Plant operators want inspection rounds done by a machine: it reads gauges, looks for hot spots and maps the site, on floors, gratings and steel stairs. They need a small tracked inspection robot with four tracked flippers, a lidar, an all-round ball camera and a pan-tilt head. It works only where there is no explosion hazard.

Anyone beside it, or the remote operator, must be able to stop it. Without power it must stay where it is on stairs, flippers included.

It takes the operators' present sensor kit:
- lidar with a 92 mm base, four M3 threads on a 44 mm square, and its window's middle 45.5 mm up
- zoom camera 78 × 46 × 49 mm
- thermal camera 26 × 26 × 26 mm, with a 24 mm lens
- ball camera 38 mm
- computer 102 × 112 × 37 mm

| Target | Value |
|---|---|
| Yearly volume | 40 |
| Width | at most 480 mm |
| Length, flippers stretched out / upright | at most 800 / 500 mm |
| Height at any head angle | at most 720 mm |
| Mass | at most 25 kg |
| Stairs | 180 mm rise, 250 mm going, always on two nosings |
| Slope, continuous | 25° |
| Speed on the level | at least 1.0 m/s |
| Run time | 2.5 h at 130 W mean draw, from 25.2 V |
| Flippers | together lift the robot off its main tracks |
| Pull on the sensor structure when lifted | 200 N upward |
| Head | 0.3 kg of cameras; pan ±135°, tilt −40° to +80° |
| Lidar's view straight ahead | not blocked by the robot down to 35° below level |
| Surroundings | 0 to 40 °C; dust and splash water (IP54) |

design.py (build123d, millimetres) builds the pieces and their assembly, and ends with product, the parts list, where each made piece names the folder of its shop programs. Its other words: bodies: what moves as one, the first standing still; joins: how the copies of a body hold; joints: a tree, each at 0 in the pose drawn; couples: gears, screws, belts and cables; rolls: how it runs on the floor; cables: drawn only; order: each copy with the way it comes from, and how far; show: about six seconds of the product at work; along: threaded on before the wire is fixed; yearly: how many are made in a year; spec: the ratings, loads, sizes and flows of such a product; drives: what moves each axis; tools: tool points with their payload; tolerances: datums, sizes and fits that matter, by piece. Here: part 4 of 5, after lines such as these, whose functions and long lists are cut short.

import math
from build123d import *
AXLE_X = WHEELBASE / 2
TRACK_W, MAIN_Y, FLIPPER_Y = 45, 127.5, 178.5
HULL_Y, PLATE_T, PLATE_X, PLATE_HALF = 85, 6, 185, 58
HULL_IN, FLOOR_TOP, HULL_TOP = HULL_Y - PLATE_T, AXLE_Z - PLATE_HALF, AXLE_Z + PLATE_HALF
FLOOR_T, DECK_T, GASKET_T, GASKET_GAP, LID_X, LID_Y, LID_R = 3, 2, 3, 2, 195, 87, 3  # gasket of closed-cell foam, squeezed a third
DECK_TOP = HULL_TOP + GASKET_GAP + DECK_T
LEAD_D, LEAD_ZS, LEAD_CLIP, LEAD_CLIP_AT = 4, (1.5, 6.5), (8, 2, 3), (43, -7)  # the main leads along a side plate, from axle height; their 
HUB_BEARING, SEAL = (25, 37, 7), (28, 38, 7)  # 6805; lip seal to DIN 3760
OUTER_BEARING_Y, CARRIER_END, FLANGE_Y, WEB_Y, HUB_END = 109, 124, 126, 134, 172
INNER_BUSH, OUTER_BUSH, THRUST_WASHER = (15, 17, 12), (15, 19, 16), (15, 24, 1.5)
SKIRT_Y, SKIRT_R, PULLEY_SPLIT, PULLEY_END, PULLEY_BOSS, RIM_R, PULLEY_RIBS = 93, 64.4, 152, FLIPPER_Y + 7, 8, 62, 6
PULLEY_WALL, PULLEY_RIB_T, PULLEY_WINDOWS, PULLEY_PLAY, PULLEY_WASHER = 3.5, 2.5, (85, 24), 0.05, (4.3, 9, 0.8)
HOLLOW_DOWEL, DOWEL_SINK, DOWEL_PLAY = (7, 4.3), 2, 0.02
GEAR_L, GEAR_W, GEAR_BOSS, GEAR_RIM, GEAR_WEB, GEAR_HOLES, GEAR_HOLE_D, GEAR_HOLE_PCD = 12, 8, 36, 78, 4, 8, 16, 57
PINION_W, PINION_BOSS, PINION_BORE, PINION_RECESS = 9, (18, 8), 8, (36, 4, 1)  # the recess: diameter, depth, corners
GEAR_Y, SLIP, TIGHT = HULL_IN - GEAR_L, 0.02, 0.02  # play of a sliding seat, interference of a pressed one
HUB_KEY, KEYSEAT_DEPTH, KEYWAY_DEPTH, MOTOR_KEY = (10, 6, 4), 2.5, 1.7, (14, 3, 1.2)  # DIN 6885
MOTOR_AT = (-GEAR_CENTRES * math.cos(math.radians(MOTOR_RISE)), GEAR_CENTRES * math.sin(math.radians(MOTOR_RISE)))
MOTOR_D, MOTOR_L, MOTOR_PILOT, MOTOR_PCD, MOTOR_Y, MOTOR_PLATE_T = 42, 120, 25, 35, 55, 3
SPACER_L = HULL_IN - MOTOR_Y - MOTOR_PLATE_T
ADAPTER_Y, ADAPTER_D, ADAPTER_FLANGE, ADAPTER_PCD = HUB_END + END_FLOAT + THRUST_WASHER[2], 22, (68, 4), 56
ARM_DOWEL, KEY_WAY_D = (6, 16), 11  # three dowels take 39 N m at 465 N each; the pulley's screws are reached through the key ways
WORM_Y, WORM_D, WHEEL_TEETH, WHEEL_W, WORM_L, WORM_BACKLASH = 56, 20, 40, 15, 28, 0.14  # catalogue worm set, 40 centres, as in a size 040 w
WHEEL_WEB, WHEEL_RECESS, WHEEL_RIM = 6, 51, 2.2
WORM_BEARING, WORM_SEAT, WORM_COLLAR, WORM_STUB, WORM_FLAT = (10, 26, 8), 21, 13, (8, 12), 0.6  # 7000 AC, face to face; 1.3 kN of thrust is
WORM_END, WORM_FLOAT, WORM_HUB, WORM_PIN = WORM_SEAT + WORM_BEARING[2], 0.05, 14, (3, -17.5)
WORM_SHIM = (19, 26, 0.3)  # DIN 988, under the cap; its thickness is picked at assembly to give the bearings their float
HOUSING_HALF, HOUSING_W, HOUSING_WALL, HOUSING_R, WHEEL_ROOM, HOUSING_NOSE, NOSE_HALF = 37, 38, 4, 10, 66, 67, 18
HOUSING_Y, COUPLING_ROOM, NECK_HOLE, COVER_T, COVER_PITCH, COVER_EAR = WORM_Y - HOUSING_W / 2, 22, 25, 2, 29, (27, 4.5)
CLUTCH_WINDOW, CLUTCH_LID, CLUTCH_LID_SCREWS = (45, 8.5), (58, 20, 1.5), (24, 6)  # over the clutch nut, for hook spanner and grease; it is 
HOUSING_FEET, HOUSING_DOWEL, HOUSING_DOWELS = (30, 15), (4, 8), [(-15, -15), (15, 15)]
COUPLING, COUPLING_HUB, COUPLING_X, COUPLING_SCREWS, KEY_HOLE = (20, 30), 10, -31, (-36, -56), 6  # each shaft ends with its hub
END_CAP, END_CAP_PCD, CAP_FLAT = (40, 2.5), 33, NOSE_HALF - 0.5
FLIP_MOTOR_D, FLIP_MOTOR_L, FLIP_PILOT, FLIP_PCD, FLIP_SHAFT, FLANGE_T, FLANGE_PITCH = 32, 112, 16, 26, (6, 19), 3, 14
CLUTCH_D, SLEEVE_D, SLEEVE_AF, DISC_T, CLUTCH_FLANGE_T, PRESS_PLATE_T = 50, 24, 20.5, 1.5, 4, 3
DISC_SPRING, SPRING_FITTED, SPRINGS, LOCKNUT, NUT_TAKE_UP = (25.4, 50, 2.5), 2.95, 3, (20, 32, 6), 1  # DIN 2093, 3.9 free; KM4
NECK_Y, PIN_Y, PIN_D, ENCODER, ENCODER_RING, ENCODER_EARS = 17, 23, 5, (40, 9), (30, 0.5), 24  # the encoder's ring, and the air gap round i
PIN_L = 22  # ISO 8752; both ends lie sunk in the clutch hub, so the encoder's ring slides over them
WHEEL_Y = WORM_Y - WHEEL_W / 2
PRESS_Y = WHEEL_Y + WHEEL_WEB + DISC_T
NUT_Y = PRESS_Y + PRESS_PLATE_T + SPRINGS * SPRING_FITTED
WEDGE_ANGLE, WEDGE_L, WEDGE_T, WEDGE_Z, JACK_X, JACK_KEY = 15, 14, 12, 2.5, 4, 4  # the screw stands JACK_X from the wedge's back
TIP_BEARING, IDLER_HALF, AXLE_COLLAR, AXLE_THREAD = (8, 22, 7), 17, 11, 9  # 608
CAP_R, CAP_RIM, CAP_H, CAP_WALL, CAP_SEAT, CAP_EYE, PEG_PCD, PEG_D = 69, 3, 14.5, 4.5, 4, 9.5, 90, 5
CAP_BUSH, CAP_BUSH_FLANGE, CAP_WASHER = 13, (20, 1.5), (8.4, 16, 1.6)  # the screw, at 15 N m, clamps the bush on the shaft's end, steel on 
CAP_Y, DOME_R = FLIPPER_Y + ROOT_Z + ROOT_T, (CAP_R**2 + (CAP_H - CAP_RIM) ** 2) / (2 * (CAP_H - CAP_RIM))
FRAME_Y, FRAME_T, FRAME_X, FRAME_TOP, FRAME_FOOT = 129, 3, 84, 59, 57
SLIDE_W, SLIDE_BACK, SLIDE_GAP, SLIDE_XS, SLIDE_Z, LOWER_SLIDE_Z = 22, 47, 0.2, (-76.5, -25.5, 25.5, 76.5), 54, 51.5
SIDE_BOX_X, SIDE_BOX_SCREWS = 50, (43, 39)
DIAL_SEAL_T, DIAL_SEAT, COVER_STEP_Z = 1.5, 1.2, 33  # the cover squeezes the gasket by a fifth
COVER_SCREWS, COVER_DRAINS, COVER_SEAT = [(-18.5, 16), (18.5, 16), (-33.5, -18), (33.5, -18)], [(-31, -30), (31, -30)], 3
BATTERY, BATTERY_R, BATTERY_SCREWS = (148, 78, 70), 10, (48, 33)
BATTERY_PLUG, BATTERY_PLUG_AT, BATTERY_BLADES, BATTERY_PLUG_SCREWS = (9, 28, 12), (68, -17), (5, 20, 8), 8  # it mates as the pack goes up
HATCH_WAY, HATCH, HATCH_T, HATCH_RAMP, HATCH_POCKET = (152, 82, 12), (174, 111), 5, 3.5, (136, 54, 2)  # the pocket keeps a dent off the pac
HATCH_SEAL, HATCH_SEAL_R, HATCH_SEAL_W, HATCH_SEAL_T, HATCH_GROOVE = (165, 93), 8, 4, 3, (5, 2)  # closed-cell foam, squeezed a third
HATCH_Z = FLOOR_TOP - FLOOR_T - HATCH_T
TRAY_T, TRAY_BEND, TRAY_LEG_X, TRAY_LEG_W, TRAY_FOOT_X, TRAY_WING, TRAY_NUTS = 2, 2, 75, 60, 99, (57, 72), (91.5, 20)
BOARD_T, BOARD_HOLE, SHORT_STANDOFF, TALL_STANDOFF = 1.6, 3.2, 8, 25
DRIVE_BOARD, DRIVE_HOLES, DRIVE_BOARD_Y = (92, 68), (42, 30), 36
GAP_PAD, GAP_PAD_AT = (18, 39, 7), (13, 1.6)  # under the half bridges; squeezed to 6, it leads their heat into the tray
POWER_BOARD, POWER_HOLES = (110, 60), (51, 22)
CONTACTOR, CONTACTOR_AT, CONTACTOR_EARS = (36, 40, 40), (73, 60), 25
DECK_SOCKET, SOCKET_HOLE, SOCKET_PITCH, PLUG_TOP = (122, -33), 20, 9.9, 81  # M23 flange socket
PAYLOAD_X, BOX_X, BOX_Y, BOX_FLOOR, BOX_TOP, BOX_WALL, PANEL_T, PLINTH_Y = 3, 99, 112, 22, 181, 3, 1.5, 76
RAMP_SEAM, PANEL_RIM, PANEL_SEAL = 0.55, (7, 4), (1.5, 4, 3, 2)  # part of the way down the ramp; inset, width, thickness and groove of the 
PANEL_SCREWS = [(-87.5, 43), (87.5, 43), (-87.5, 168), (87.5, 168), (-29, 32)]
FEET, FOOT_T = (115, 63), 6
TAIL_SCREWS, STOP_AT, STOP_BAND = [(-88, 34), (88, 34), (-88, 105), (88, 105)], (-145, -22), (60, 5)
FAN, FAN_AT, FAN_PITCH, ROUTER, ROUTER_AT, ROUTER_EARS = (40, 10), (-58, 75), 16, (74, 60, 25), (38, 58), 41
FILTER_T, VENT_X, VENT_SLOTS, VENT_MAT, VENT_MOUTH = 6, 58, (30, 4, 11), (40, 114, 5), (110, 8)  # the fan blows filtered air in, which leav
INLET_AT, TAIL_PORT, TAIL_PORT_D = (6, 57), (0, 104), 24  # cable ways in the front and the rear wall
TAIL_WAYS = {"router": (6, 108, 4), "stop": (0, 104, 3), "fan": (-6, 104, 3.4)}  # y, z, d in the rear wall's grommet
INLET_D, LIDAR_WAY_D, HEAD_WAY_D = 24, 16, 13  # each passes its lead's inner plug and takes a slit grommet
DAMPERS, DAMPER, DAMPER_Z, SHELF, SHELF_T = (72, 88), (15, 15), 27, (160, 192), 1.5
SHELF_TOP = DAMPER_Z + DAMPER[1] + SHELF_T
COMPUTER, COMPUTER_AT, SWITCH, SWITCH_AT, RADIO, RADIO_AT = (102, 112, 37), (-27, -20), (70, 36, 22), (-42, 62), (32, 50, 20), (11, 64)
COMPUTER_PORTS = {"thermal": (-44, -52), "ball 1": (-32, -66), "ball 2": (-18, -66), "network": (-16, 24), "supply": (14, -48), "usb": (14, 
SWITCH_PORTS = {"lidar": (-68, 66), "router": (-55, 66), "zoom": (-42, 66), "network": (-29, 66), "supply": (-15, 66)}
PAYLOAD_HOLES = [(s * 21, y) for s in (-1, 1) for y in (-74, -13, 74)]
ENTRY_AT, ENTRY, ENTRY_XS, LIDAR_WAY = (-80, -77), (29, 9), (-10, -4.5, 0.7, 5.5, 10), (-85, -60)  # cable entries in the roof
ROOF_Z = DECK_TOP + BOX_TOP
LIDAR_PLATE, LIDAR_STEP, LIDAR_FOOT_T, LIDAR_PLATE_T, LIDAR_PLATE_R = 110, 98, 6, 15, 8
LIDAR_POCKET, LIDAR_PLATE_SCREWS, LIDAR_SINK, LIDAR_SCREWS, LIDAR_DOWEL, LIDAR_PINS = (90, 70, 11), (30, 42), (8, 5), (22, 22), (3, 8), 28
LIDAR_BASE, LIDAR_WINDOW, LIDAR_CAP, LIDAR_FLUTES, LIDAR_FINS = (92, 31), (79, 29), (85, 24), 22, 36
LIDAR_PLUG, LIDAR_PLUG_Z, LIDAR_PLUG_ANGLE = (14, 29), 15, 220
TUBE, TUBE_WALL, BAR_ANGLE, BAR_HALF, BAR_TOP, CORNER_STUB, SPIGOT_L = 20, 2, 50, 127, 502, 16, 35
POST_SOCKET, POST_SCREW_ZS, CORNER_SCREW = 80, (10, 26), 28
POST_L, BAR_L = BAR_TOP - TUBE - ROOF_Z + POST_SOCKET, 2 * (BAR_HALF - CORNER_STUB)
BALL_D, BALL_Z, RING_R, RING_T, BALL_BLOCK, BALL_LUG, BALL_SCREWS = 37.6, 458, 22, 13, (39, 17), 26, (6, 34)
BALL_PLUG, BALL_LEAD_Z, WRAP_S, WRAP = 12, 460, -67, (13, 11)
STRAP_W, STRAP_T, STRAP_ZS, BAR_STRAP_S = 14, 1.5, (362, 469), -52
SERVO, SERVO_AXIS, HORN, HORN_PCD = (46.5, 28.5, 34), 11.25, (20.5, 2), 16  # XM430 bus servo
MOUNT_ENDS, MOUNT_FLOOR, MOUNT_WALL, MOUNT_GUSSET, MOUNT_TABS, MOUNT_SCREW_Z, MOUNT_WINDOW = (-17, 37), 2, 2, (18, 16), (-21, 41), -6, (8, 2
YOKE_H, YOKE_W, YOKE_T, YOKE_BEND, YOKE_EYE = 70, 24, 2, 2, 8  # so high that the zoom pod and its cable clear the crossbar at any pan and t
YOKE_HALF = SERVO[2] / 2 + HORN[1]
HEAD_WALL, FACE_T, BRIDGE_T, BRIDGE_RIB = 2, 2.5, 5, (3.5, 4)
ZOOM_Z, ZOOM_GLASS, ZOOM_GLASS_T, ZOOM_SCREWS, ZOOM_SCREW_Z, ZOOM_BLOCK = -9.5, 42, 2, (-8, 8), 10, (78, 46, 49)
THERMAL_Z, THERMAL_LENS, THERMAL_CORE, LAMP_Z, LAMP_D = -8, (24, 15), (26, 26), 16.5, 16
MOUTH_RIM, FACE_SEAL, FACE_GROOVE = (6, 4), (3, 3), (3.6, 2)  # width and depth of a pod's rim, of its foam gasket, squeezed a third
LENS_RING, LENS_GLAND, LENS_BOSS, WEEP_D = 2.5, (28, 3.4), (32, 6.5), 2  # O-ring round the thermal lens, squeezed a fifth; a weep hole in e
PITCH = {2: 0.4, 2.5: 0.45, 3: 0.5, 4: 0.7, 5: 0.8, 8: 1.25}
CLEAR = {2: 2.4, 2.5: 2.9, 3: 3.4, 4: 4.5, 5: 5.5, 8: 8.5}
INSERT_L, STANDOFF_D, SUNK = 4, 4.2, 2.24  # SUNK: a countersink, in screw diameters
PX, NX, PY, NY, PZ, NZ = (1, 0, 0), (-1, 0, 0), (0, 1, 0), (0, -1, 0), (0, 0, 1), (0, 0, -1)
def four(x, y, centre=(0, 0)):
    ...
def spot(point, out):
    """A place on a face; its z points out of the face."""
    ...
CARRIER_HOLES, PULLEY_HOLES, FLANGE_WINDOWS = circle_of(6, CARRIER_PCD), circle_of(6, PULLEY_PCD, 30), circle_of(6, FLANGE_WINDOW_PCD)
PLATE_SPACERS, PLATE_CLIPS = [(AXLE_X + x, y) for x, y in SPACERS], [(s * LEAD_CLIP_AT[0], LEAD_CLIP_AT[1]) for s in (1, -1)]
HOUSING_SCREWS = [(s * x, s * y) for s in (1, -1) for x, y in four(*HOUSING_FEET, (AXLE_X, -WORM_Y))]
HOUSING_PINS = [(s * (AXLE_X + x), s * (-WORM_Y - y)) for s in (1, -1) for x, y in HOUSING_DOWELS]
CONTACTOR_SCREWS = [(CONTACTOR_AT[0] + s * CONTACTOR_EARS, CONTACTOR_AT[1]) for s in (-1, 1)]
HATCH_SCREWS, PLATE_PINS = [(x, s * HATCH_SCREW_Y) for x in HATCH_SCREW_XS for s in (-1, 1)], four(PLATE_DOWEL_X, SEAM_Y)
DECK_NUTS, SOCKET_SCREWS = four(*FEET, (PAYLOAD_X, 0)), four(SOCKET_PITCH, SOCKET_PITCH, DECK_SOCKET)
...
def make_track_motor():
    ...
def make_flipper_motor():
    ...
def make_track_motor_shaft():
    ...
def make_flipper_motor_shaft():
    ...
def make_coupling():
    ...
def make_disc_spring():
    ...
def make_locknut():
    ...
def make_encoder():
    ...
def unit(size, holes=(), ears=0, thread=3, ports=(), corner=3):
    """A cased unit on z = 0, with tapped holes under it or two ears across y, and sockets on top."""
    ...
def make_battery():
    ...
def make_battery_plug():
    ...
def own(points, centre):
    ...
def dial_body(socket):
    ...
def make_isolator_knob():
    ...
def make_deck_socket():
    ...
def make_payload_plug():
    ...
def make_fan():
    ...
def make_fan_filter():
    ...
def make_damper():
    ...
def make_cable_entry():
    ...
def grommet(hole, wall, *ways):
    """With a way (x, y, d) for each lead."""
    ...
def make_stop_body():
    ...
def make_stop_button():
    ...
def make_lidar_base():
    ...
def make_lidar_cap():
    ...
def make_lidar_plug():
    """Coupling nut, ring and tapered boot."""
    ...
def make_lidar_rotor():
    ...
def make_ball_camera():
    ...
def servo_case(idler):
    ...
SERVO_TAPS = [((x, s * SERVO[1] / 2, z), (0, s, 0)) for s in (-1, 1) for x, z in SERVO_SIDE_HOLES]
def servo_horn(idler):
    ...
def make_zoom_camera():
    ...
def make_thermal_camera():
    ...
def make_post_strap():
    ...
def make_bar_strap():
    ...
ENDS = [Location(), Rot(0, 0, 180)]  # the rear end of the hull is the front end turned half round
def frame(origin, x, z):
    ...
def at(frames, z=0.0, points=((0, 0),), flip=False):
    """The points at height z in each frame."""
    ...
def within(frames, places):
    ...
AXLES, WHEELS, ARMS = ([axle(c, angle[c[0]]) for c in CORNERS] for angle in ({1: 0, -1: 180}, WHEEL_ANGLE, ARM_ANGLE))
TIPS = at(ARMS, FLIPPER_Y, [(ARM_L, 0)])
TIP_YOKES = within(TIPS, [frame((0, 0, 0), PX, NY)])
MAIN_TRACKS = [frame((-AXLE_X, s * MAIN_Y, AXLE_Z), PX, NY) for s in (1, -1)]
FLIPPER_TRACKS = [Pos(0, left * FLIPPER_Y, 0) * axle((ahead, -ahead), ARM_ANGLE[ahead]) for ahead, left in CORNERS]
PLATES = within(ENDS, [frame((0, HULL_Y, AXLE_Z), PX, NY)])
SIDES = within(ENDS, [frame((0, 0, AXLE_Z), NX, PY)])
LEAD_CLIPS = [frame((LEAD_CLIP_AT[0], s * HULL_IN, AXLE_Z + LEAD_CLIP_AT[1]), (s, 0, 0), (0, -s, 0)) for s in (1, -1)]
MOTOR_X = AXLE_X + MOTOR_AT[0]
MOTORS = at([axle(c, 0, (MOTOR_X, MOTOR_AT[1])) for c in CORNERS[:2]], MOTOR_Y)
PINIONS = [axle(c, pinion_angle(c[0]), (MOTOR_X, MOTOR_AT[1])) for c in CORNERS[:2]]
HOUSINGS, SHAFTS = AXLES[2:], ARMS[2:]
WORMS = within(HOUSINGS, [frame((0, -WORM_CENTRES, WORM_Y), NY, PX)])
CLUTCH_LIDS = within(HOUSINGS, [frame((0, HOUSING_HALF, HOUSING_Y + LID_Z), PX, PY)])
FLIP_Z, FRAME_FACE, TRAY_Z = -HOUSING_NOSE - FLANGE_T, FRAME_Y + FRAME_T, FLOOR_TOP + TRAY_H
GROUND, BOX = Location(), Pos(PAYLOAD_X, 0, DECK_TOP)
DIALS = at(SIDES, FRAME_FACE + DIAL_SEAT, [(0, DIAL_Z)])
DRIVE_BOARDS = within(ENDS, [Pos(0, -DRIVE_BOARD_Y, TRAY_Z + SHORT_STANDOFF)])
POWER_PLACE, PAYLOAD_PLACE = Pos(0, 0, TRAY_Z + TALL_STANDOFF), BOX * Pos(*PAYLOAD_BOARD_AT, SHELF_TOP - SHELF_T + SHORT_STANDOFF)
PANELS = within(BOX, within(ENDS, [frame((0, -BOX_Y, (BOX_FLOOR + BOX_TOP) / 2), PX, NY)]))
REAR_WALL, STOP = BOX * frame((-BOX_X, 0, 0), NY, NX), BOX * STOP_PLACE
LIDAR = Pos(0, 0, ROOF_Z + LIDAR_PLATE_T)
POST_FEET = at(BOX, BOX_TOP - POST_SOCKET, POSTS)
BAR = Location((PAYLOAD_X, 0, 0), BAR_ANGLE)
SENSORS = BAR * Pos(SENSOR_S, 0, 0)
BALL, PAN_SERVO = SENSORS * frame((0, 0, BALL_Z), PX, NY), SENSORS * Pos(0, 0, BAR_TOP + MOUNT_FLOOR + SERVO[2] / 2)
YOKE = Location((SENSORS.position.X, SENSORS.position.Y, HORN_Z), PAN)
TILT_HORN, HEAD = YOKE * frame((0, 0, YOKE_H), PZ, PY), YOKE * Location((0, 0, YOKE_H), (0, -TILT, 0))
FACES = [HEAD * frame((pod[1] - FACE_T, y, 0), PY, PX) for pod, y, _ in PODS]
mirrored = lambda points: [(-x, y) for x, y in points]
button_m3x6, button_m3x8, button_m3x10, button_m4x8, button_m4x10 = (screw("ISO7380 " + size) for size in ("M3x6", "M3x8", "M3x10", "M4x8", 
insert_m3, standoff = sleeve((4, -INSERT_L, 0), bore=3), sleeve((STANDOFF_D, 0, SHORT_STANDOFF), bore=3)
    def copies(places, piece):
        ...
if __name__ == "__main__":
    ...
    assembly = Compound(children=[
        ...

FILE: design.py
        *copies(at(WHEELS, PULLEY_SPLIT), make_flipper_pulley()),  # Flipper pulley
        *copies(at(WHEELS, WEB_Y - DOWEL_SINK, PULLEY_HOLES), make_pulley_dowel()),  # Pulley dowel
        *copies(at(WHEELS, PULLEY_SPLIT + PULLEY_BOSS, PULLEY_HOLES), sleeve((PULLEY_WASHER[1], 0, PULLEY_WASHER[2]), bore=PULLEY_WASHER[0])),  # Pulley washer
        *copies(at(WHEELS, PULLEY_SPLIT + PULLEY_BOSS + PULLEY_WASHER[2], PULLEY_HOLES), screw("ISO4762 M4x35")),  # Pulley screw
        *copies(MAIN_TRACKS, make_main_track()),  # Main track
        *copies(MAIN_TRACKS, carcass(*MAIN_LOOP)),  # Main carcass
        # track drives
        *copies(within(WHEELS[:2], [frame((HUB_BEARING[0] / 2 - KEYSEAT_DEPTH, 0, GEAR_Y + GEAR_L / 2), PZ, PX)]), make_hub_key()),  # Gear key
        *copies(at(WHEELS[:2], GEAR_Y), make_track_gear()),  # Track gear
        *copies(at(PINIONS, GEAR_Y - PINION_BOSS[1]), make_track_pinion()),  # Track pinion
        *copies(within(PINIONS, [spot((0, PINION_BORE / 2 + 5, GEAR_Y - PINION_BOSS[1] / 2), PY)]), screw("ISO4026 M3x5")),  # Pinion set screw
        *copies(MOTORS, make_track_motor()),  # Track motor
        *copies(at(PINIONS, MOTOR_Y), make_track_motor_shaft()),  # Track motor shaft
        *copies(at(PLATES, PLATE_T + SPACER_L, [(MOTOR_X, MOTOR_AT[1])]), make_motor_plate()),  # Motor plate
        *copies(at(MOTORS, MOTOR_PLATE_T, MOTOR_HOLES), button_m4x10),  # Track motor screw
        *copies(at(PLATES, PLATE_T + SPACER_L, PLATE_SPACERS, True), make_motor_spacer()),  # Motor spacer
        *copies(at(PLATES, PLATE_T, [(AXLE_X, 0)]), make_gear_guard()),  # Gear guard
        *copies(at(PLATES, HULL_Y - MOTOR_Y, PLATE_SPACERS), screw("ISO7380 M4x30")),  # Spacer screw
        # flipper drives
        *copies(at(HOUSINGS, HOUSING_Y), make_worm_housing()),  # Worm housing
        *copies(at(GROUND, FLOOR_TOP - FLOOR_T, HOUSING_PINS), sleeve((HOUSING_DOWEL[0], 0, HOUSING_DOWEL[1]))),  # Housing dowel
        *copies(at(GROUND, FLOOR_TOP - FLOOR_T, HOUSING_SCREWS, True), button_m4x8),  # Housing screw
        *copies(WORMS, make_worm_shaft()),  # Worm shaft
        *copies(WORMS, make_worm()),  # Worm
        *copies(within(WORMS, [spot((-WORM_HUB / 2, 0, WORM_PIN[1]), PX)]), sleeve((WORM_PIN[0], 0, WORM_HUB), bore=WORM_PIN[0] - 1.2)),  # Worm pin
        *copies(within(WORMS, [Pos(0, 0, -WORM_END), Pos(0, 0, WORM_SEAT)]), bearing_ring(WORM_BEARING, True)),  # Worm bearing outer ring
        *copies(within(WORMS, [Pos(0, 0, -WORM_END), Pos(0, 0, WORM_SEAT)]), bearing_ring(WORM_BEARING, False)),  # Worm bearing inner ring
        *copies(at(WORMS, WORM_END + WORM_FLOAT), sleeve((WORM_SHIM[1], 0, WORM_SHIM[2]), bore=WORM_SHIM[0])),  # Worm shim
        *copies(at(WORMS, HOUSING_HALF), make_worm_cap()),  # Worm cap
        *copies(at(WORMS, HOUSING_HALF + END_CAP[1], END_CAP_HOLES), button_m3x8),  # Worm cap screw
        *copies(at(WORMS, COUPLING_X), make_coupling()),  # Coupling
        *copies(within(WORMS, [spot((0, r + 5, x), PY) for x, r in zip(COUPLING_SCREWS, (WORM_STUB[0] / 2 - WORM_FLAT, FLIP_SHAFT[0] / 2 - 0.5))]), screw("ISO4026 M3x5")),  # Coupling set screw
        *copies(at(WORMS, FLIP_Z), make_motor_flange()),  # Motor flange
        *copies(at(WORMS, FLIP_Z), make_flipper_motor()),  # Flipper motor
        *copies(at(WORMS, FLIP_Z), make_flipper_motor_shaft()),  # Flipper motor shaft
        *copies(at(WORMS, -HOUSING_NOSE, FLIP_HOLES), screw("ISO10642 M3x8")),  # Flipper motor screw
        *copies(at(WORMS, FLIP_Z, FLANGE_HOLES, True), screw("ISO4762 M3x8")),  # Motor flange screw
        *copies(at(SHAFTS, NECK_Y), make_clutch_hub()),  # Clutch hub
        *copies(within(SHAFTS, [Pos(0, 0, WHEEL_Y - DISC_T), Pos(0, 0, WHEEL_Y + WHEEL_WEB)]), sleeve((CLUTCH_D, 0, DISC_T), bore=SLEEVE_D + 0.5)),  # Friction disc
        *copies(within(HOUSINGS, [Location((0, 0, WORM_Y), 180 / WHEEL_TEETH)]), make_worm_wheel()),  # Worm wheel
        *copies(at(SHAFTS, PRESS_Y), make_pressure_plate()),  # Pressure plate
        *copies([place for shaft in SHAFTS for k in range(SPRINGS) for place in at(shaft, PRESS_Y + PRESS_PLATE_T + (k + k % 2) * SPRING_FITTED, flip=k % 2)], make_disc_spring()),  # Disc spring
        *copies(at(SHAFTS, NUT_Y), make_locknut()),  # Clutch nut
        *copies(at(HOUSINGS, HOUSING_Y + HOUSING_W), make_worm_cover()),  # Worm cover
        *copies(at(HOUSINGS, HOUSING_Y + HOUSING_W + COVER_T, COVER_HOLES), button_m3x6),  # Worm cover screw
        *copies(CLUTCH_LIDS, make_clutch_lid()),  # Clutch lid
        *copies(at(CLUTCH_LIDS, CLUTCH_LID[2], LID_HOLES), button_m3x6),  # Clutch lid screw
        *copies(at(HOUSINGS, HOUSING_Y, flip=True), make_encoder()),  # Flipper encoder
        *copies(at(SHAFTS, HOUSING_Y, flip=True), sleeve((ENCODER_RING[0], 0.5, ENCODER[1]), bore=SLEEVE_D + 2 * SLIP)),  # Flipper encoder hub
        *copies(at(HOUSINGS, HOUSING_Y - 3, ENCODER_HOLES, True), button_m3x8),  # Encoder screw
        *copies(SHAFTS, make_flipper_shaft()),  # Flipper shaft
        *copies(within(SHAFTS, [spot((-PIN_L / 2, 0, PIN_Y), PX)]), sleeve((PIN_D, 0, PIN_L), bore=PIN_D - 2)),  # Cross pin
        # flippers
        *copies(at(ARMS, ADAPTER_Y), sleeve((THRUST_WASHER[1], -THRUST_WASHER[2], 0), bore=THRUST_WASHER[0])),  # Thrust washer
        *copies(at(ARMS, ADAPTER_Y), make_arm_adapter()),  # Arm adapter
        *copies(at(ARMS, FLIPPER_Y), make_flipper_arm()),  # Flipper arm
        *copies(at(ARMS, CAP_Y, ADAPTER_HOLES), screw("ISO7380 M4x16")),  # Adapter screw
        *copies(at(ARMS, CAP_Y - ARM_DOWEL[1], ADAPTER_PINS), sleeve((ARM_DOWEL[0], 0, ARM_DOWEL[1]))),  # Arm dowel
        *copies(at(ARMS, CAP_Y), make_cap_bush()),  # Cap bush
        *copies(at(ARMS, CAP_Y), make_hub_cap()),  # Hub cap
        *copies(at(ARMS, CAP_Y + CAP_SEAT), sleeve((CAP_WASHER[1], 0, CAP_WASHER[2]), bore=CAP_WASHER[0])),  # Cap washer
        *copies(at(ARMS, CAP_Y + CAP_SEAT + CAP_WASHER[2]), screw("ISO7380 M8x20")),  # Cap screw
        *copies(TIPS, make_tip_idler()),  # Tip idler
        *copies(TIPS, make_tip_axle()),  # Tip axle
        *copies(within(TIPS, [Pos(0, 0, -IDLER_HALF), Pos(0, 0, IDLER_HALF - TIP_BEARING[2])]), bearing_ring(TIP_BEARING, True)),  # Tip bearing outer ring
        *copies(within(TIPS, [Pos(0, 0, -IDLER_HALF), Pos(0, 0, IDLER_HALF - TIP_BEARING[2])]), bearing_ring(TIP_BEARING, False)),  # Tip bearing inner ring
        *copies(TIP_YOKES, make_tip_yoke()),  # Tip yoke
        *copies(at(TIP_YOKES, 0, [(WEDGE_X, WEDGE_Z)]), make_tip_wedge()),  # Tip wedge
        *copies(at(TIPS, HEADS["ISO4762"][4][1] - CHANNEL_HALF, [(WEDGE_X + JACK_X, 0)], True), screw("ISO4762 M4x35")),  # Jack screw
        *copies(within(TIPS, [spot((0, 0, s * SLIDER_HALF), (0, 0, s)) for s in (-1, 1)]), button_m4x10),  # Tip screw
        *copies(FLIPPER_TRACKS, make_flipper_track()),  # Flipper track
        *copies(FLIPPER_TRACKS, carcass(*FLIPPER_LOOP)),  # Flipper carcass
        # between the wheels
        *copies(at(SIDES, HULL_Y), make_side_box()),  # Side box
        *copies(at(SIDES, FRAME_Y), make_track_frame()),  # Track frame
        *copies(at(SIDES, FRAME_FACE, four(*SIDE_BOX_SCREWS)), screw("ISO10642 M4x55")),  # Track frame screw
        *copies(within(SIDES, [Rot(0, 0, 180) * Pos(0, SLIDE_BACK, FRAME_Y)]), make_track_slide()),  # Track slide
        *copies(at(SIDES, FRAME_Y, [(0, SLIDE_BACK)]), make_upper_slide()),  # Upper slide
        *copies(at(SIDES, FRAME_FACE, [(x, SLIDE_Z) for x in SLIDE_XS]), screw("ISO7380 M4x12")),  # Upper slide screw
        *copies(at(SIDES, FRAME_FACE, [(x, -LOWER_SLIDE_Z) for x in SLIDE_XS]), screw("ISO10642 M4x12")),  # Lower slide screw
        *copies(at(SIDES, FRAME_FACE), make_side_cover()),  # Side cover
        *copies(at(SIDES, FRAME_FACE + COVER_SEAT, COVER_SCREWS), button_m3x6),  # Side cover screw
        *copies(at(DIALS, -(DIAL_SEAL_T + DIAL_SEAT) / 2), make_dial_gasket()),  # Dial gasket
        DIALS[0] * dial_body(socket=True),  # Charge socket-1
        DIALS[1] * dial_body(socket=False),  # Isolator-1
        DIALS[1] * make_isolator_knob(),  # Isolator knob-1
        # electrics in the hull
        Pos(0, 0, HATCH_Z) * make_battery_hatch(),  # Battery hatch-1
        Pos(0, 0, HATCH_Z + HATCH_T - HATCH_GROOVE[1]) * make_hatch_gasket(),  # Hatch gasket-1
        *copies(at(GROUND, HATCH_Z, HATCH_SCREWS, True), screw("ISO10642 M3x10")),  # Hatch screw
        *copies(at(GROUND, FLOOR_TOP, HATCH_SCREWS), clinch_nut(3)),  # Hatch nut
        Pos(0, 0, HATCH_Z + HATCH_T) * make_battery(),  # Battery-1
        *copies(at(GROUND, HATCH_Z, four(*BATTERY_SCREWS), True), screw("ISO10642 M4x10")),  # Battery screw
        Pos(*BATTERY_PLUG_AT, TRAY_Z) * make_battery_plug(),  # Battery plug-1
        *copies(at(GROUND, TRAY_Z + TRAY_T, BATTERY_PLUG_HOLES), button_m3x6),  # Battery plug screw
        Pos(0, 0, FLOOR_TOP) * make_battery_tray(),  # Battery tray-1
        *copies(at(GROUND, FLOOR_TOP + TRAY_T, four(*TRAY_NUTS)), clinch_nut(4)),  # Tray nut
        *copies(at(GROUND, FLOOR_TOP - FLOOR_T, four(*TRAY_NUTS), True), button_m4x8),  # Tray screw
        *copies(at(DRIVE_BOARDS, -SHORT_STANDOFF, four(*DRIVE_HOLES)) + at(PAYLOAD_PLACE, -SHORT_STANDOFF, PAYLOAD_HOLES), standoff),  # Short standoff
        *copies(at(POWER_PLACE, -TALL_STANDOFF, four(*POWER_HOLES)), sleeve((STANDOFF_D, 0, TALL_STANDOFF), bore=3)),  # Tall standoff
        *copies(DRIVE_BOARDS, make_drive_board()),  # Drive board
        *copies(at(DRIVE_BOARDS, (TRAY_T - SHORT_STANDOFF - GAP_PAD[2]) / 2, [GAP_PAD_AT]), unit(GAP_PAD, corner=1)),  # Gap pad
        POWER_PLACE * make_power_board(),  # Power board-1
        *copies(at(DRIVE_BOARDS, BOARD_T, four(*DRIVE_HOLES)) + at(POWER_PLACE, BOARD_T, four(*POWER_HOLES)) + at(PAYLOAD_PLACE, BOARD_T, PAYLOAD_HOLES), button_m3x6),  # Board screw
        Location((*CONTACTOR_AT, FLOOR_TOP), 90) * unit(CONTACTOR, ears=CONTACTOR_EARS, thread=4),  # Contactor-1
        *copies(at(GROUND, FLOOR_TOP - FLOOR_T, CONTACTOR_SCREWS, True), button_m4x8),  # Contactor screw
        *copies(LEAD_CLIPS, make_lead_clip()),  # Lead clip
        *copies(at(LEAD_CLIPS, LEAD_CLIP[2]), button_m3x8),  # Lead clip screw
        Pos(*DECK_SOCKET, DECK_TOP) * make_deck_socket(),  # Deck socket-1
        *copies(at(GROUND, DECK_TOP + 3, SOCKET_SCREWS), button_m3x10),  # Socket screw
        *copies(at(GROUND, DECK_TOP - DECK_T, SOCKET_SCREWS, True), make_nut()),  # Socket nut
        Pos(*DECK_SOCKET, DECK_TOP) * make_payload_plug(),  # Payload plug-1
        # payload box
        BOX * make_payload_box(),  # Payload box-1
        *copies(at(BOX, FOOT_T, four(*FEET)), screw("ISO7380 M5x10")),  # Box foot screw
        *copies(within(BOX, [spot(*hole) for hole in PANEL_HOLES]), insert_m3),  # Panel insert
        *copies(at(PANELS, -PANEL_SEAL[3]), make_panel_gasket()),  # Panel gasket
        *copies(PANELS, make_side_panel()),  # Side panel
        *copies(at(PANELS, PANEL_T, [(x, z - (BOX_FLOOR + BOX_TOP) / 2) for x, z in PANEL_SCREWS]), button_m3x6),  # Panel screw
        *copies(within(BOX, on_rear_wall(TAIL_SCREWS + FAN_HOLES + ROUTER_HOLES)), insert_m3),  # Rear wall insert
        *copies(at(BOX, BOX_TOP, PLATE_HOLES), sleeve((5, -6, 0), bore=4)),  # Roof insert
        BOX * spot((BOX_X, *INLET_AT), PX) * grommet(INLET_D, BOX_WALL, (0, 0, 6)),  # Box grommet-1
        BOX * Pos(*LIDAR_WAY, BOX_TOP) * grommet(LIDAR_WAY_D, BOX_WALL, (0, 0, 6)),  # Roof grommet-1
        REAR_WALL * Pos(*TAIL_PORT) * grommet(TAIL_PORT_D, BOX_WALL, *[(TAIL_PORT[0] - y, z - TAIL_PORT[1], d) for y, z, d in TAIL_WAYS.values()]),  # Rear grommet-1
        BOX * Pos(VENT_X, 0, BOX_FLOOR + BOX_WALL) * unit(VENT_MAT),  # Outlet mat-1
        BOX * Pos(*ENTRY_AT, BOX_TOP) * make_cable_entry(),  # Cable entry-1
        *copies(at(BOX, DAMPER_Z, four(*DAMPERS)), make_damper()),  # Damper
        *copies(at(BOX, SHELF_TOP, four(*DAMPERS)), screw("ISO7380 M4x6")),  # Upper damper screw
        *copies(at(BOX, BOX_FLOOR, four(*DAMPERS), True), button_m4x10),  # Lower damper screw
        BOX * Pos(0, 0, SHELF_TOP - SHELF_T) * make_shelf(),  # Shelf-1
        BOX * Pos(*COMPUTER_AT, SHELF_TOP) * unit(COMPUTER, UNIT_TAPS["computer"], ports=own(COMPUTER_PORTS.values(), COMPUTER_AT)),  # Computer-1
        BOX * Pos(*SWITCH_AT, SHELF_TOP) * unit(SWITCH, UNIT_TAPS["switch"], ports=own(SWITCH_PORTS.values(), SWITCH_AT)),  # Ethernet switch-1
        BOX * Pos(*RADIO_AT, SHELF_TOP) * unit(RADIO, UNIT_TAPS["radio"], ports=[(0, 0)]),  # Radio stop-1
        *copies(at(BOX, SHELF_TOP - SHELF_T, UNIT_HOLES, True), button_m3x6),  # Shelf screw
        PAYLOAD_PLACE * make_payload_board(),  # Payload board-1
        REAR_WALL * Pos(-FAN_AT[0], FAN_AT[1]) * make_fan(),  # Fan-1
        REAR_WALL * Pos(-FAN_AT[0], FAN_AT[1], FAN[1]) * make_fan_filter(),  # Fan filter-1
        *copies(at(REAR_WALL, FAN[1] + FILTER_T, mirrored(FAN_HOLES)), screw("ISO4762 M3x20")),  # Fan screw
        REAR_WALL * Location((-ROUTER_AT[0], ROUTER_AT[1]), 90) * unit((ROUTER[1], ROUTER[0], ROUTER[2]), ears=ROUTER_EARS, thread=CLEAR[3]),  # Router-1
        *copies(at(REAR_WALL, 4, mirrored(ROUTER_HOLES)), button_m3x8),  # Router screw
        BOX * make_rear_cover(),  # Rear cover-1
        *copies(at(REAR_WALL, 4, TAIL_SCREWS), button_m3x8),  # Rear cover screw
        STOP * make_stop_body(),  # Stop switch-1
        STOP * make_stop_button(),  # Stop button-1
        STOP * Pos(0, 0, -STOP_BAND[1]) * sleeve((28, -5, 0), bore=22),  # Stop switch nut-1
        # lidar and portal
        Pos(0, 0, ROOF_Z) * make_lidar_plate(),  # Lidar plate-1
        *copies(at(LIDAR, -LIDAR_SINK[1], four(*LIDAR_PLATE_SCREWS)), screw("ISO4762 M4x16")),  # Lidar plate screw
        *copies(at(LIDAR, LIDAR_POCKET[2] - LIDAR_PLATE_T, four(*LIDAR_SCREWS), True), button_m3x8),  # Lidar screw
        *copies(at(LIDAR, -LIDAR_DOWEL[1] / 2, LIDAR_DOWELS), sleeve((LIDAR_DOWEL[0], 0, LIDAR_DOWEL[1]))),  # Lidar dowel
        LIDAR * make_lidar_base(),  # Lidar base-1
        LIDAR * Pos(0, 0, 20) * make_lidar_rotor(),  # Lidar rotor-1

        LIDAR * Pos(0, 0, LIDAR_BASE[1]) * sleeve((LIDAR_WINDOW[0], 0, LIDAR_WINDOW[1]), bore=LIDAR_WINDOW[0] - 5),  # Lidar window-1
        LIDAR * Pos(0, 0, LIDAR_BASE[1] + LIDAR_WINDOW[1]) * make_lidar_cap(),  # Lidar cap-1
        LIDAR * Rot(0, 0, LIDAR_PLUG_ANGLE) * spot((LIDAR_BASE[0] / 2, 0, LIDAR_PLUG_Z), PX) * make_lidar_plug(),  # Lidar plug-1
        *copies(POST_FEET, make_post()),  # Post
        *copies([foot * spot((0, -s * (TUBE / 2 + BOX_WALL), z), (0, -s, 0)) for foot, s in zip(POST_FEET, (-1, 1)) for z in POST_SCREW_ZS], screw("TAPPING 3.5x13")),  # Post screw
        *copies([foot * Pos(0, 0, POST_L) * turn for foot, turn in zip(POST_FEET, ENDS)], make_portal_corner()),  # Portal corner
        BAR * Pos(0, 0, BAR_TOP - TUBE / 2) * make_crossbar(),  # Crossbar-1
        *copies(within(POST_FEET, [spot(*POST_HOLES[-1][:2])]) + within(BAR * Pos(0, 0, BAR_TOP - TUBE / 2), [spot(*hole[:2]) for hole in BAR_HOLES[-2:]]), screw("TAPPING 3.5x13")),  # Corner screw
        BALL * make_front_camera_holder(),  # Front camera holder-1
        BALL * Rot(0, 180, 0) * make_rear_camera_holder(),  # Rear camera holder-1
        BALL * make_ball_camera(),  # Ball camera-1
        *copies(at(BALL, RING_T, [(s * BALL_SCREWS[0], BALL_SCREWS[1]) for s in (-1, 1)]), screw("ISO7380 M3x30")),  # Holder screw
        BALL * Pos(0, -BALL_LUG, 5) * screw("ISO7380 M3x14"),  # Holder lug screw-1
        *copies(at(BALL, -RING_T, [(s * BALL_SCREWS[0], BALL_SCREWS[1]) for s in (-1, 1)], True) + at(BALL, -5, [(0, -BALL_LUG)], True), make_nut()),  # Holder nut
        *copies([POST_FEET[0] * Pos(0, 0, z - POST_FEET[0].position.Z) for z in STRAP_ZS], make_post_strap()),  # Post strap
        BAR * frame((BAR_STRAP_S, 0, BAR_TOP - TUBE / 2), PY, PX) * make_bar_strap(),  # Bar strap-1
        BAR * frame((WRAP_S, 0, BALL_LEAD_Z), PY, PX) * sleeve((WRAP[0], -WRAP[1] / 2, WRAP[1] / 2), bore=7.6),  # Cable wrap-1
        # pan and tilt
        SENSORS * Pos(0, 0, BAR_TOP) * make_pan_mount(),  # Pan mount-1
        *copies(within(SENSORS, [spot((x, -TUBE / 2 - 2.5, BAR_TOP + MOUNT_SCREW_Z), NY) for x in MOUNT_TABS]), screw("ISO7380 M3x30")),  # Pan mount screw
        *copies(within(SENSORS, [spot((x, TUBE / 2 + 2.5, BAR_TOP + MOUNT_SCREW_Z), PY) for x in MOUNT_TABS]), make_nut()),  # Pan mount nut
        PAN_SERVO * servo_case(idler=False),  # Pan servo-1
        YOKE * Pos(0, 0, -YOKE_HALF) * servo_horn(idler=False),  # Pan horn-1
        *copies(within(PAN_SERVO, [spot((x, s * (SERVO[1] / 2 + MOUNT_WALL), z), (0, s, 0)) for s in (-1, 1) for x, z in SERVO_SIDE_HOLES[::3]]), screw("ISO7380 M2.5x5")),  # Pan servo screw
        YOKE * make_tilt_yoke(),  # Tilt yoke-1
        *copies(at(YOKE, YOKE_T, HORN_HOLES) + at(TILT_HORN, YOKE_HALF + YOKE_T, HORN_HOLES) + at(TILT_HORN, -YOKE_HALF - YOKE_T, HORN_HOLES, True), screw("ISO4762 M2x4")),  # Horn screw
        TILT_HORN * servo_horn(idler=True),  # Tilt horn-1
        HEAD * frame((0, 0, 0), NX, PY) * servo_case(idler=True),  # Tilt servo-1
        HEAD * make_head_shell(),  # Head shell-1
        *copies(at(HEAD, BRIDGE_TOP, BRIDGE_SCREWS), screw("ISO7380 M2.5x8")),  # Head screw
        HEAD * Pos(0, ZOOM_Y, 0) * make_zoom_camera(),  # Zoom camera-1
        HEAD * Pos(0, THERMAL_Y, THERMAL_Z) * make_thermal_camera(),  # Thermal camera-1
        *copies(within(HEAD, [spot((x, ZOOM_SEAT - 3, ZOOM_SCREW_Z), NY) for x in ZOOM_SCREWS]), screw("ISO4762 M2.5x6")),  # Zoom camera screw
        *copies(at(HEAD, THERMAL_Z - THERMAL_CORE[0] / 2 - 6, THERMAL_SCREWS, True), screw("ISO4762 M2.5x10")),  # Thermal camera screw
        *copies(at(FACES[0], 0, ZOOM_FACE_SCREWS) + at(FACES[1], 0, THERMAL_FACE_SCREWS), insert_m3),  # Face insert
        FACES[0] * Pos(0, 0, -FACE_GROOVE[1]) * make_zoom_gasket(),  # Zoom gasket-1
        FACES[1] * Pos(0, 0, -FACE_GROOVE[1]) * make_thermal_gasket(),  # Thermal gasket-1
        FACES[0] * make_zoom_face(),  # Zoom face-1
        FACES[0] * Pos(0, ZOOM_Z, FACE_T - 1) * make_zoom_window(),  # Zoom window-1
        FACES[1] * make_thermal_face(),  # Thermal face-1
        FACES[1] * Pos(0, THERMAL_Z, LENS_BOSS[1] / 2) * make_lens_ring(),  # Lens O-ring-1
        FACES[1] * Pos(0, LAMP_Z) * sleeve((LAMP_D, FACE_T, FACE_T + 3), (LAMP_D - 2, -20, FACE_T)),  # Lamp-1
        *copies(at(FACES[0], FACE_T, ZOOM_FACE_SCREWS) + at(FACES[1], FACE_T, THERMAL_FACE_SCREWS), screw("ISO10642 M3x8")),  # Face screw
        *copies(within(HEAD, [spot(point, NX) for point in HEAD_CABLES]), sleeve((7, 6, 18), (11, 1, 6), (HEAD_WAY_D + 2, 0, 1), (HEAD_WAY_D, -HEAD_WALL, 0), (HEAD_WAY_D + 2, -HEAD_WALL - 1.5, -HEAD_WALL), bore=4.6)),  # Cable boot
    ])


# ================================================================ the product
def nth(name, k=0, per=1):
    """The k-th set of copies of a piece."""
    return [f"{name}-{k * per + i + 1}" for i in range(per)]


def one(name, k=0):
    return f"{name}-{k + 1}"


def sets(k, *names):
    """The k-th set of several pieces, each a name or (name, copies in a set)."""
    return [copy for n in names for copy in (nth(n, k) if isinstance(n, str) else nth(n[0], k, n[1]))]


def way(place, direction=PZ):
    return [round(v, 5) for v in (place * Pos(*direction)).position - place.position]


def point(place, x=0.0, y=0.0, z=0.0):
    return [round(v, 3) for v in (place * Pos(x, y, z)).position]


def made(name, material, finish):
    return name, {"folder": name.lower().replace(" ", "_"), "material": material, "finish": finish}


def bought(name, what, finish, grams=None, **more):
    return name, {"bought": what, "finish": finish, **({"grams": grams} if grams else {}), **more}


def taps(holes, d, depth, pitch=None):
    """Tapped holes (point, way out) of a bought unit."""
    return [{"male": False, "d": d, "pitch": pitch or PITCH[d], "from": list(p), "to": [a - depth * b for a, b in zip(p, out)]} for p, out in holes]


def facing(points, z, out=PZ):
    return [((x, y, z), out) for x, y in points]


AL, SHEET, STEEL = "aluminium 6061-T6", "aluminium 5052-H32", "alloy steel 42CrMo4"
BLACK, GREY, BLACK_PAINT, ANODISED, BRIGHT, TYRE = "#2a2a2d plastic", "#4c4c56 plastic", "#28282b paint", "#26262a anodised", "stainless steel", "#232325 rubber"
TRACK_MOTOR = "brushless motor with planetary gear, 42 mm, 24 V 120 W 4500 rpm, 13:1, with spring brake 20 to 30 V 7 W, Hall sensors and encoder"
FLIPPER_MOTOR = "DC motor with planetary gear, 32 mm, 24 V 40 W 4700 rpm, 26:1, with spring brake 20 to 30 V 4 W and encoder"
SERVO_NAME, LIDAR_NAME = "bus servo XM430-W210, 12 V, 3 N m stall, 212:1, absolute encoder", "lidar with its own brushless spin motor, 64 lines, 24 V 16 W, Ethernet"
ENCODER_NAME, ISOLATOR_NAME, STOP_NAME = "hollow-shaft absolute encoder, 12 bit, 5 V, analogue output, bore 24", "rotary battery isolator switch 48 V 50 A, IP67", "emergency stop switch 22 mm, latching, 24 V 3 A"
WORM_BEARING_NAME = "angular contact ball bearing 7000 AC, 10x26x8"
CARCASS = "stretch-belt plies: dipped polyamide 66 cord 1.2 mm, {} turns, {} N at 1 % of stretch, and PTFE-treated nylon tooth cloth 0.4 mm"
SCREWS = {
    "ISO7380 M3x6": ["Worm cover screw", "Clutch lid screw", "Side cover screw", "Board screw", "Panel screw", "Shelf screw", "Battery plug screw"],
    "ISO7380 M3x8": ["Worm cap screw", "Encoder screw", "Router screw", "Rear cover screw", "Lidar screw", "Lead clip screw"],
    "ISO7380 M3x10": ["Floor screw", "Deck screw", "Socket screw"], "ISO7380 M3x14": ["Holder lug screw"], "ISO7380 M3x30": ["Holder screw", "Pan mount screw"],
    "ISO7380 M4x6": ["Upper damper screw"], "ISO7380 M4x8": ["Housing screw", "Tray screw", "Contactor screw"],
    "ISO7380 M4x10": ["Track motor screw", "Tip screw", "Lower damper screw"], "ISO7380 M4x16": ["Adapter screw"],
    "ISO7380 M4x12": ["Upper slide screw"], "ISO7380 M4x30": ["Spacer screw"],
    "ISO7380 M5x10": ["Box foot screw"], "ISO7380 M8x20": ["Cap screw"], "ISO7380 M2.5x5": ["Pan servo screw"], "ISO7380 M2.5x8": ["Head screw"],
    "ISO4762 M2x4": ["Horn screw"], "ISO4762 M2.5x6": ["Zoom camera screw"], "ISO4762 M2.5x10": ["Thermal camera screw"],
    "ISO4762 M3x8": ["Motor flange screw"], "ISO4762 M3x16": ["End panel screw"], "ISO4762 M3x20": ["Fan screw"],
    "ISO4762 M4x10": ["Carrier screw"], "ISO4762 M4x16": ["Lidar plate screw"], "ISO4762 M4x35": ["Pulley screw"],
    "ISO10642 M3x8": ["Flipper motor screw", "Face screw"], "ISO10642 M3x10": ["Hatch screw"], "ISO10642 M4x10": ["Battery screw"], "ISO10642 M4x12": ["Lower slide screw"], "ISO10642 M4x55": ["Track frame screw"],
    "ISO4026 M3x5": ["Pinion set screw", "Coupling set screw"], "TAPPING 2.2x6.5": ["Driving camera screw"], "TAPPING 3.5x13": ["Corner screw", "Post screw"],
    "ISO10511 M3": ["Holder nut", "Pan mount nut", "Socket nut"], "ISO7089 M4": ["Pulley washer"], "ISO7089 M8": ["Cap washer"],
    "CLINCH M3": ["Hatch nut"], "CLINCH M4": ["Tray nut"], "CLINCH M5": ["Deck nut"], "STANDOFF M3x8": ["Short standoff"], "STANDOFF M3x25": ["Tall standoff"],
    "ISO2338 3x8": ["Lidar dowel", "Plate dowel"], "ISO2338 4x8": ["Housing dowel"], "ISO2338 6x16": ["Arm dowel"],
    "BEARING 6805": ["Hub bearing outer ring", "Hub bearing inner ring"], "BEARING 608": ["Tip bearing outer ring", "Tip bearing inner ring"],
}
DARK_SCREWS = ["End panel screw", "Side cover screw", "Zoom camera screw", "Thermal camera screw", "Corner screw", "Holder lug screw", "Holder nut", "Deck screw", "Pan mount screw", "Pan mount nut"]

PIECES = dict([
    *[made(n, "PA12", BLACK) for n in ("Flipper arm", "Hub cap", "Side box", "Payload box", "Rear cover", "Portal corner",
                                       "Front camera holder", "Rear camera holder", "Pan mount", "Head shell", "Zoom face", "Thermal face", "Main pulley", "Flipper pulley", "Gear guard")],
    *[made(n, "PA12", GREY) for n in ("End panel", "Side cover")],
    *[made(n, SHEET, BLACK_PAINT) for n in ("Floor", "Deck", "Track frame", "Side panel", "Tilt yoke")],
    *[made(n, SHEET, "aluminium") for n in ("Battery tray", "Shelf", "Motor plate", "Motor flange", "Worm cover", "Clutch lid")],
    *[made(n, AL, ANODISED) for n in ("Side plate", "Bearing carrier", "Battery hatch")],
    *[made(n, "aluminium 6063-T6", BLACK_PAINT) for n in ("Post", "Crossbar")],
    *[made(n, AL, "aluminium") for n in ("Motor spacer", "Worm housing", "Worm cap", "Lidar plate", "Bearing spacer", "Pulley dowel", "Tip wedge")],
    *[made(n, STEEL, "blackened steel") for n in ("Track gear", "Track pinion", "Worm shaft", "Clutch hub")],
    *[made(n, "aluminium 7075-T6", ANODISED) for n in ("Drive hub", "Idler hub", "Arm adapter", "Tip yoke")], made("Flipper shaft", STEEL, "chrome"),
    made("Pressure plate", "wear steel 450 HB", "steel"), made("Cap bush", "stainless steel 303", BRIGHT), made("Tip axle", "stainless steel 303", BRIGHT),
    made("Tip idler", "acetal (POM)", BLACK), made("Track slide", "HDPE", BLACK), made("Upper slide", "HDPE", BLACK),
    made("Main track", "rubber EPDM", TYRE), made("Flipper track", "rubber EPDM", TYRE),
    made("Deck gasket", "foam", "black rubber"), made("Dial gasket", "rubber EPDM", "black rubber"), *[made(n, "foam", "black rubber") for n in ("Hatch gasket", "Panel gasket", "Zoom gasket", "Thermal gasket")],
    made("Window", "acrylic", "#1c1c1e plastic"), made("Zoom window", "acrylic", "clear"),  # the dark window is smoke-tinted and lets light through
    *[made(n, "FR4", "green plastic") for n in ("Drive board", "Power board", "Payload board")],
    *[bought(n, what, "blackened steel" if n in DARK_SCREWS else BRIGHT) for what, names in SCREWS.items() for n in names],
    *[bought(n, "INSERT M3x4", "brass") for n in ("End panel insert", "Panel insert", "Rear wall insert", "Face insert")], bought("Roof insert", "INSERT M4x6", "brass"),
    bought("Shaft seal", "double-lip radial shaft seal 15x21x3", "black rubber", 1, material="rubber NBR"), bought("Lens O-ring", "ORING 24x2.5", "black rubber", material="rubber EPDM"),
    bought("Thrust washer", "polymer thrust washer 15x24x1.5, dry-running", "#55555a plastic", material="acetal (POM)"),
    bought("Gap pad", "silicone thermal gap pad 18x39x7, 3 W/mK, insulating, self-adhesive", "#8a93a0 rubber", 14, material="silicone"),
    bought("Jack screw", "fully threaded socket cap screw M4x35, A2", BRIGHT, material="stainless steel 304",  # the wedge travels further than a standard screw's 20 of thread
           threads=[{"male": True, "d": 4, "pitch": PITCH[4], "from": [0, 0, 0], "to": [0, 0, -35]}]),
    bought("Lead clip", "nylon P-clip for two 4 mm leads", BLACK, material="PA6"),
    bought("Main carcass", CARCASS.format(16, 200), "#232325 fabric", 81, material="fabric"), bought("Flipper carcass", CARCASS.format(10, 130), "#232325 fabric", 52, material="fabric"),
    bought("Worm", "catalogue worm, module 1.5, one start, bore 10, case-hardened 60 HRC, flanks ground", "steel", 54, material="case-hardening steel 16MnCr5"),
    bought("Worm wheel", "catalogue worm wheel, module 1.5, 40 teeth, throated, CuSn12, 45 N m, web finished by its supplier", "bronze", 186, material="phosphor bronze"),
    bought("Worm pin", "spring pin ISO 8752 3x14, 3.3 free", "blackened steel", material="spring steel"),
    bought("Worm bearing outer ring", WORM_BEARING_NAME, "steel", 12, material="bearing steel 100Cr6"), bought("Worm bearing inner ring", WORM_BEARING_NAME, "steel", 7, material="bearing steel 100Cr6"),
    bought("Worm shim", "shim ring DIN 988 19x26x0.3", "steel", material="spring steel"),
    bought("Deck spacer", "brass spacer 4.5x3.2x2", "brass", material="brass C360"),
    bought("Lip seal", "radial shaft seal 28x38x7, DIN 3760", "black rubber", 6, material="rubber NBR"),
    bought("Inner bush", "wrapped bronze bush 15x17x12", "bronze", 5, material="phosphor bronze"),
    bought("Outer bush", "sintered bronze bush 15x19x16", "bronze", 12, material="sintered bronze"),
    bought("Circlip", "circlip DIN 471 25x1.2", "blackened steel", 2, material="spring steel", flexible=True),
    bought("Gear key", "parallel key DIN 6885 6x4x10", "steel", 2, material="steel C45"),
    bought("Cross pin", "spring pin ISO 8752 5x22, 5.4 free", "blackened steel", 2, material="spring steel"),
    bought("Friction disc", "sintered friction lining for wet running, 50x24.5x1.5", "bronze", 14, material="sintered bronze"),
    bought("Disc spring", "disc spring DIN 2093, 50x25.4x2.5, 3.9 free", "blackened steel", 29, material="spring steel"),
    bought("Clutch nut", "slotted nut KM4 M20x1", "steel", 20, material="steel C45", threads=taps(facing([(0, 0)], LOCKNUT[2]), LOCKNUT[0], LOCKNUT[2], 1)),
    bought("Coupling", "jaw coupling 20x30, hubs 10 long, bores 8 and 6, 5 N m", "aluminium", 18, material=AL, threads=taps([((0, COUPLING[0] / 2, x - COUPLING_X), PY) for x in COUPLING_SCREWS], 3, (COUPLING[0] - WORM_STUB[0]) / 2)),
    bought("Track motor", TRACK_MOTOR, "#303033 paint", 740, threads=taps(facing(MOTOR_HOLES, 0), 4, 8)), bought("Track motor shaft", TRACK_MOTOR, "steel", 17),
    bought("Flipper motor", FLIPPER_MOTOR, "steel", 395, threads=taps(facing(FLIP_HOLES, 0), 3, 8)), bought("Flipper motor shaft", FLIPPER_MOTOR, "steel", 12),
    bought("Flipper encoder", ENCODER_NAME, BLACK, 14), bought("Flipper encoder hub", ENCODER_NAME, "aluminium", 6),
    bought("Driving camera", "USB board camera 32x32 with M12 lens, 5 V 1 W", "#141416 plastic", 12),
    bought("Isolator", ISOLATOR_NAME, BLACK, 70), bought("Isolator knob", ISOLATOR_NAME, "#38383c plastic", 8),
    bought("Charge socket", "panel charging socket 29.4 V 6 A with sealing cap, IP67", "#38383c plastic", 45),
    bought("Battery", "lithium-ion battery pack 7S4P 25.2 V 14 Ah 353 Wh, 40 A, in a hard case, with fuse, protection board, thermistor and blind-mate socket", "#1f4f9a plastic", 1500, threads=taps(facing(four(*BATTERY_SCREWS), 0, NZ), 4, 6)),
    bought("Battery plug", "blind-mate blade plug 60 V 40 A, floating 0.5 each way", BLACK, 8, threads=taps(facing(own(BATTERY_PLUG_HOLES, BATTERY_PLUG_AT), 0), 3, 6)),
    bought("Contactor", "DC contactor 50 A, wide-range coil 18 to 32 V 3 W", BLACK, 90, threads=taps(facing([(0, s * CONTACTOR_EARS) for s in (-1, 1)], 0, NZ), 4, 4)),
    bought("Deck socket", "M23 hybrid connector, power 10 A and data, IP67", "#3a3a3e paint", 35), bought("Payload plug", "M23 hybrid connector, power 10 A and data, IP67", "#3a3a3e paint", 75),
    bought("Side grommet", "two-way sealing grommet 20x6 for 4 mm leads", "black rubber", 3, material="rubber EPDM"), bought("Box grommet", "slit rubber grommet 24x6x3", "black rubber", 3, material="rubber EPDM"),
    bought("Roof grommet", "slit rubber grommet 16x6x3", "black rubber", 1, material="rubber EPDM"), bought("Rear grommet", "slit three-way rubber grommet 24x3", "black rubber", 3, material="rubber EPDM"),
    bought("Fan filter", "fan guard 40x40 with filter mat, IP54", BLACK, 5), bought("Outlet mat", "open-cell filter mat 114x40x5", "black rubber", 1, material="foam"),
    bought("Cable entry", "split five-way rubber cable grommet 29x9", "black rubber", 3, material="rubber EPDM"), bought("Cable boot", "slit strain relief grommet 13x4.5", "black rubber", 1, material="rubber EPDM"),
    bought("Damper", "rubber bobbin mount 15x15, M4 female both ends", "black rubber", 7, threads=taps(facing([(0, 0)], DAMPER[1]) + facing([(0, 0)], 0, NZ), 4, 6)),
    bought("Computer", "mini computer 12 V 30 W with fan", "#44464a paint", 420, threads=taps(facing(UNIT_TAPS["computer"], 0, NZ), 3, 6)),
    bought("Ethernet switch", "five-port gigabit Ethernet switch 24 V 2 W, with passive power over Ethernet", "#44464a paint", 55, threads=taps(facing(UNIT_TAPS["switch"], 0, NZ), 3, 6)),
    bought("Radio stop", "radio stop receiver 12 V 1 W with safety relay", "#c8a415 plastic", 35, threads=taps(facing(UNIT_TAPS["radio"], 0, NZ), 3, 6)),
    bought("Router", "LTE and WLAN router with built-in antennas, 24 V 5 W over Ethernet", "aluminium", 110), bought("Fan", "fan 40x10, 12 V 1 W", BLACK, 14),
    bought("Stop switch", STOP_NAME, "#d8b400 plastic", 22, threads=[{"male": True, "d": 22, "pitch": 1, "from": [0, 0, 0], "to": [0, 0, -12]}]), bought("Stop button", STOP_NAME, "#c0281e plastic", 9),
    bought("Stop switch nut", "ring nut M22x1", BLACK, 2, threads=taps(facing([(0, 0)], 0), 22, 5, 1)),
    bought("Lidar base", LIDAR_NAME, "aluminium", 170, threads=taps(facing(four(*LIDAR_SCREWS), 0, NZ), 3, 6)), bought("Lidar rotor", LIDAR_NAME, BLACK, 130),
    bought("Lidar window", LIDAR_NAME, "#0c0c10 plastic", 25), bought("Lidar cap", LIDAR_NAME, "aluminium", 110), bought("Lidar plug", LIDAR_NAME, "#3a3032 plastic", 12),
    bought("Ball camera", "360 degree twin-fisheye USB camera, 5 V 2 W", "#1c1c20 plastic", 27),
    *[bought(n, "hook-and-loop strap", "#151517 fabric", 1, material="fabric") for n in ("Post strap", "Bar strap", "Cable wrap")],
    bought("Pan servo", SERVO_NAME, "#303034 paint", 76, threads=taps(SERVO_TAPS, 2.5, 4)), bought("Pan horn", SERVO_NAME, "aluminium", 6, threads=taps(facing(HORN_HOLES, YOKE_HALF), 2, HORN[1])),
    bought("Tilt servo", SERVO_NAME + ", with idler", "#303034 paint", 76, threads=taps(SERVO_TAPS, 2.5, 4)),
    bought("Tilt horn", SERVO_NAME + ", with idler", "aluminium", 10, threads=taps(facing(HORN_HOLES, YOKE_HALF) + facing(HORN_HOLES, -YOKE_HALF, NZ), 2, HORN[1])),
    bought("Zoom camera", "10x zoom block camera, 24 V 3 W over Ethernet", "#141416 plastic", 200, threads=taps([((x, -ZOOM_BLOCK[1] / 2, ZOOM_SCREW_Z), NY) for x in ZOOM_SCREWS], 2.5, 5)),
    bought("Thermal camera", "thermal camera core 320x256 with lens, USB 5 V 1 W", "#55555a paint", 40, threads=taps(facing([(x, 0) for x, _ in THERMAL_SCREWS], -THERMAL_CORE[0] / 2, NZ), 2.5, 5)),
    bought("Lamp", "LED spot lamp 14 mm, 5 V 1 W, with driver", "aluminium", 12),
])

END_NAMES = ("front", "rear")
CORNER_NAMES = ["front left", "rear right", "front right", "rear left"]
TRACKS = ["left track", "right track", "front right wheel", "rear left wheel"]  # the joint of each corner's wheel
HUBS = nth("Drive hub", 0, 2) + nth("Idler hub", 0, 2)
PAIRS = [(0, 2), (1, 3)]  # the corners of each end
SHELF_STANDOFFS, SHELF_BOARD_SCREWS = nth("Short standoff", 0, 14)[8:], nth("Board screw", 2, 6)

BODIES = {"hull": ["Floor-1"]}
for k, name in enumerate(CORNER_NAMES):
    BODIES[f"{name} wheel"] = [HUBS[k]] + sets(k, ("Hub bearing inner ring", 2), "Bearing spacer", "Inner bush", "Outer bush", "Shaft seal", "Circlip", "Main pulley", "Flipper pulley", ("Pulley dowel", 6), ("Pulley washer", 6), ("Pulley screw", 6)) + (sets(k, "Gear key", "Track gear") if k < 2 else [])
    BODIES[f"{name} idler"] = sets(k, "Tip idler", ("Tip bearing outer ring", 2))
for e, name in enumerate(END_NAMES):
    BODIES[f"{name} pinion"] = sets(e, "Track motor shaft", "Track pinion", "Pinion set screw")
    BODIES[f"{name} worm"] = sets(e, "Worm shaft", "Worm", "Worm pin", ("Worm bearing inner ring", 2), "Coupling", ("Coupling set screw", 2), "Flipper motor shaft")
    BODIES[f"{name} flippers"] = sets(e, "Flipper shaft", "Cross pin", "Clutch hub", ("Friction disc", 2), "Worm wheel", "Pressure plate", ("Disc spring", SPRINGS), "Clutch nut", "Flipper encoder hub") + [
        copy for k in PAIRS[e] for copy in sets(k, "Thrust washer", "Arm adapter", "Flipper arm", ("Adapter screw", 3), ("Arm dowel", 3), "Cap bush", "Hub cap", "Cap washer", "Cap screw", "Tip axle", ("Tip bearing inner ring", 2), "Tip yoke", "Tip wedge", "Jack screw", ("Tip screw", 2), "Flipper track", "Flipper carcass")]
BODIES["yoke"] = sets(0, "Pan horn", "Tilt yoke", ("Horn screw", 12), "Tilt horn")
BODIES["head"] = sets(0, "Tilt servo", "Head shell", ("Head screw", 4), "Zoom camera", "Thermal camera", ("Zoom camera screw", 2), ("Thermal camera screw", 2), ("Face insert", 8), "Zoom gasket", "Zoom face", "Zoom window",
                      "Thermal gasket", "Thermal face", "Lens O-ring", "Lamp", ("Face screw", 8), ("Cable boot", 2))
BODIES.update({"lidar rotor": ["Lidar rotor-1"], "isolator knob": ["Isolator knob-1"], "stop button": ["Stop button-1"]})


def joined(copies, to, how="press"):
    return [[copy, to, how] for copy in copies]


SEALED = [pair for e in range(2) for pair in (
    *[(copy, one("Side plate", e)) for copy in ["Floor-1", one("Side box", e), one("Bearing carrier", e), one("Bearing carrier", 3 - e), *nth("End panel", 0, 2)]],
    (one("End panel", e), "Floor-1"), (one("Track frame", e), one("Side box", e)), (one("Post", e), "Payload box-1"))]
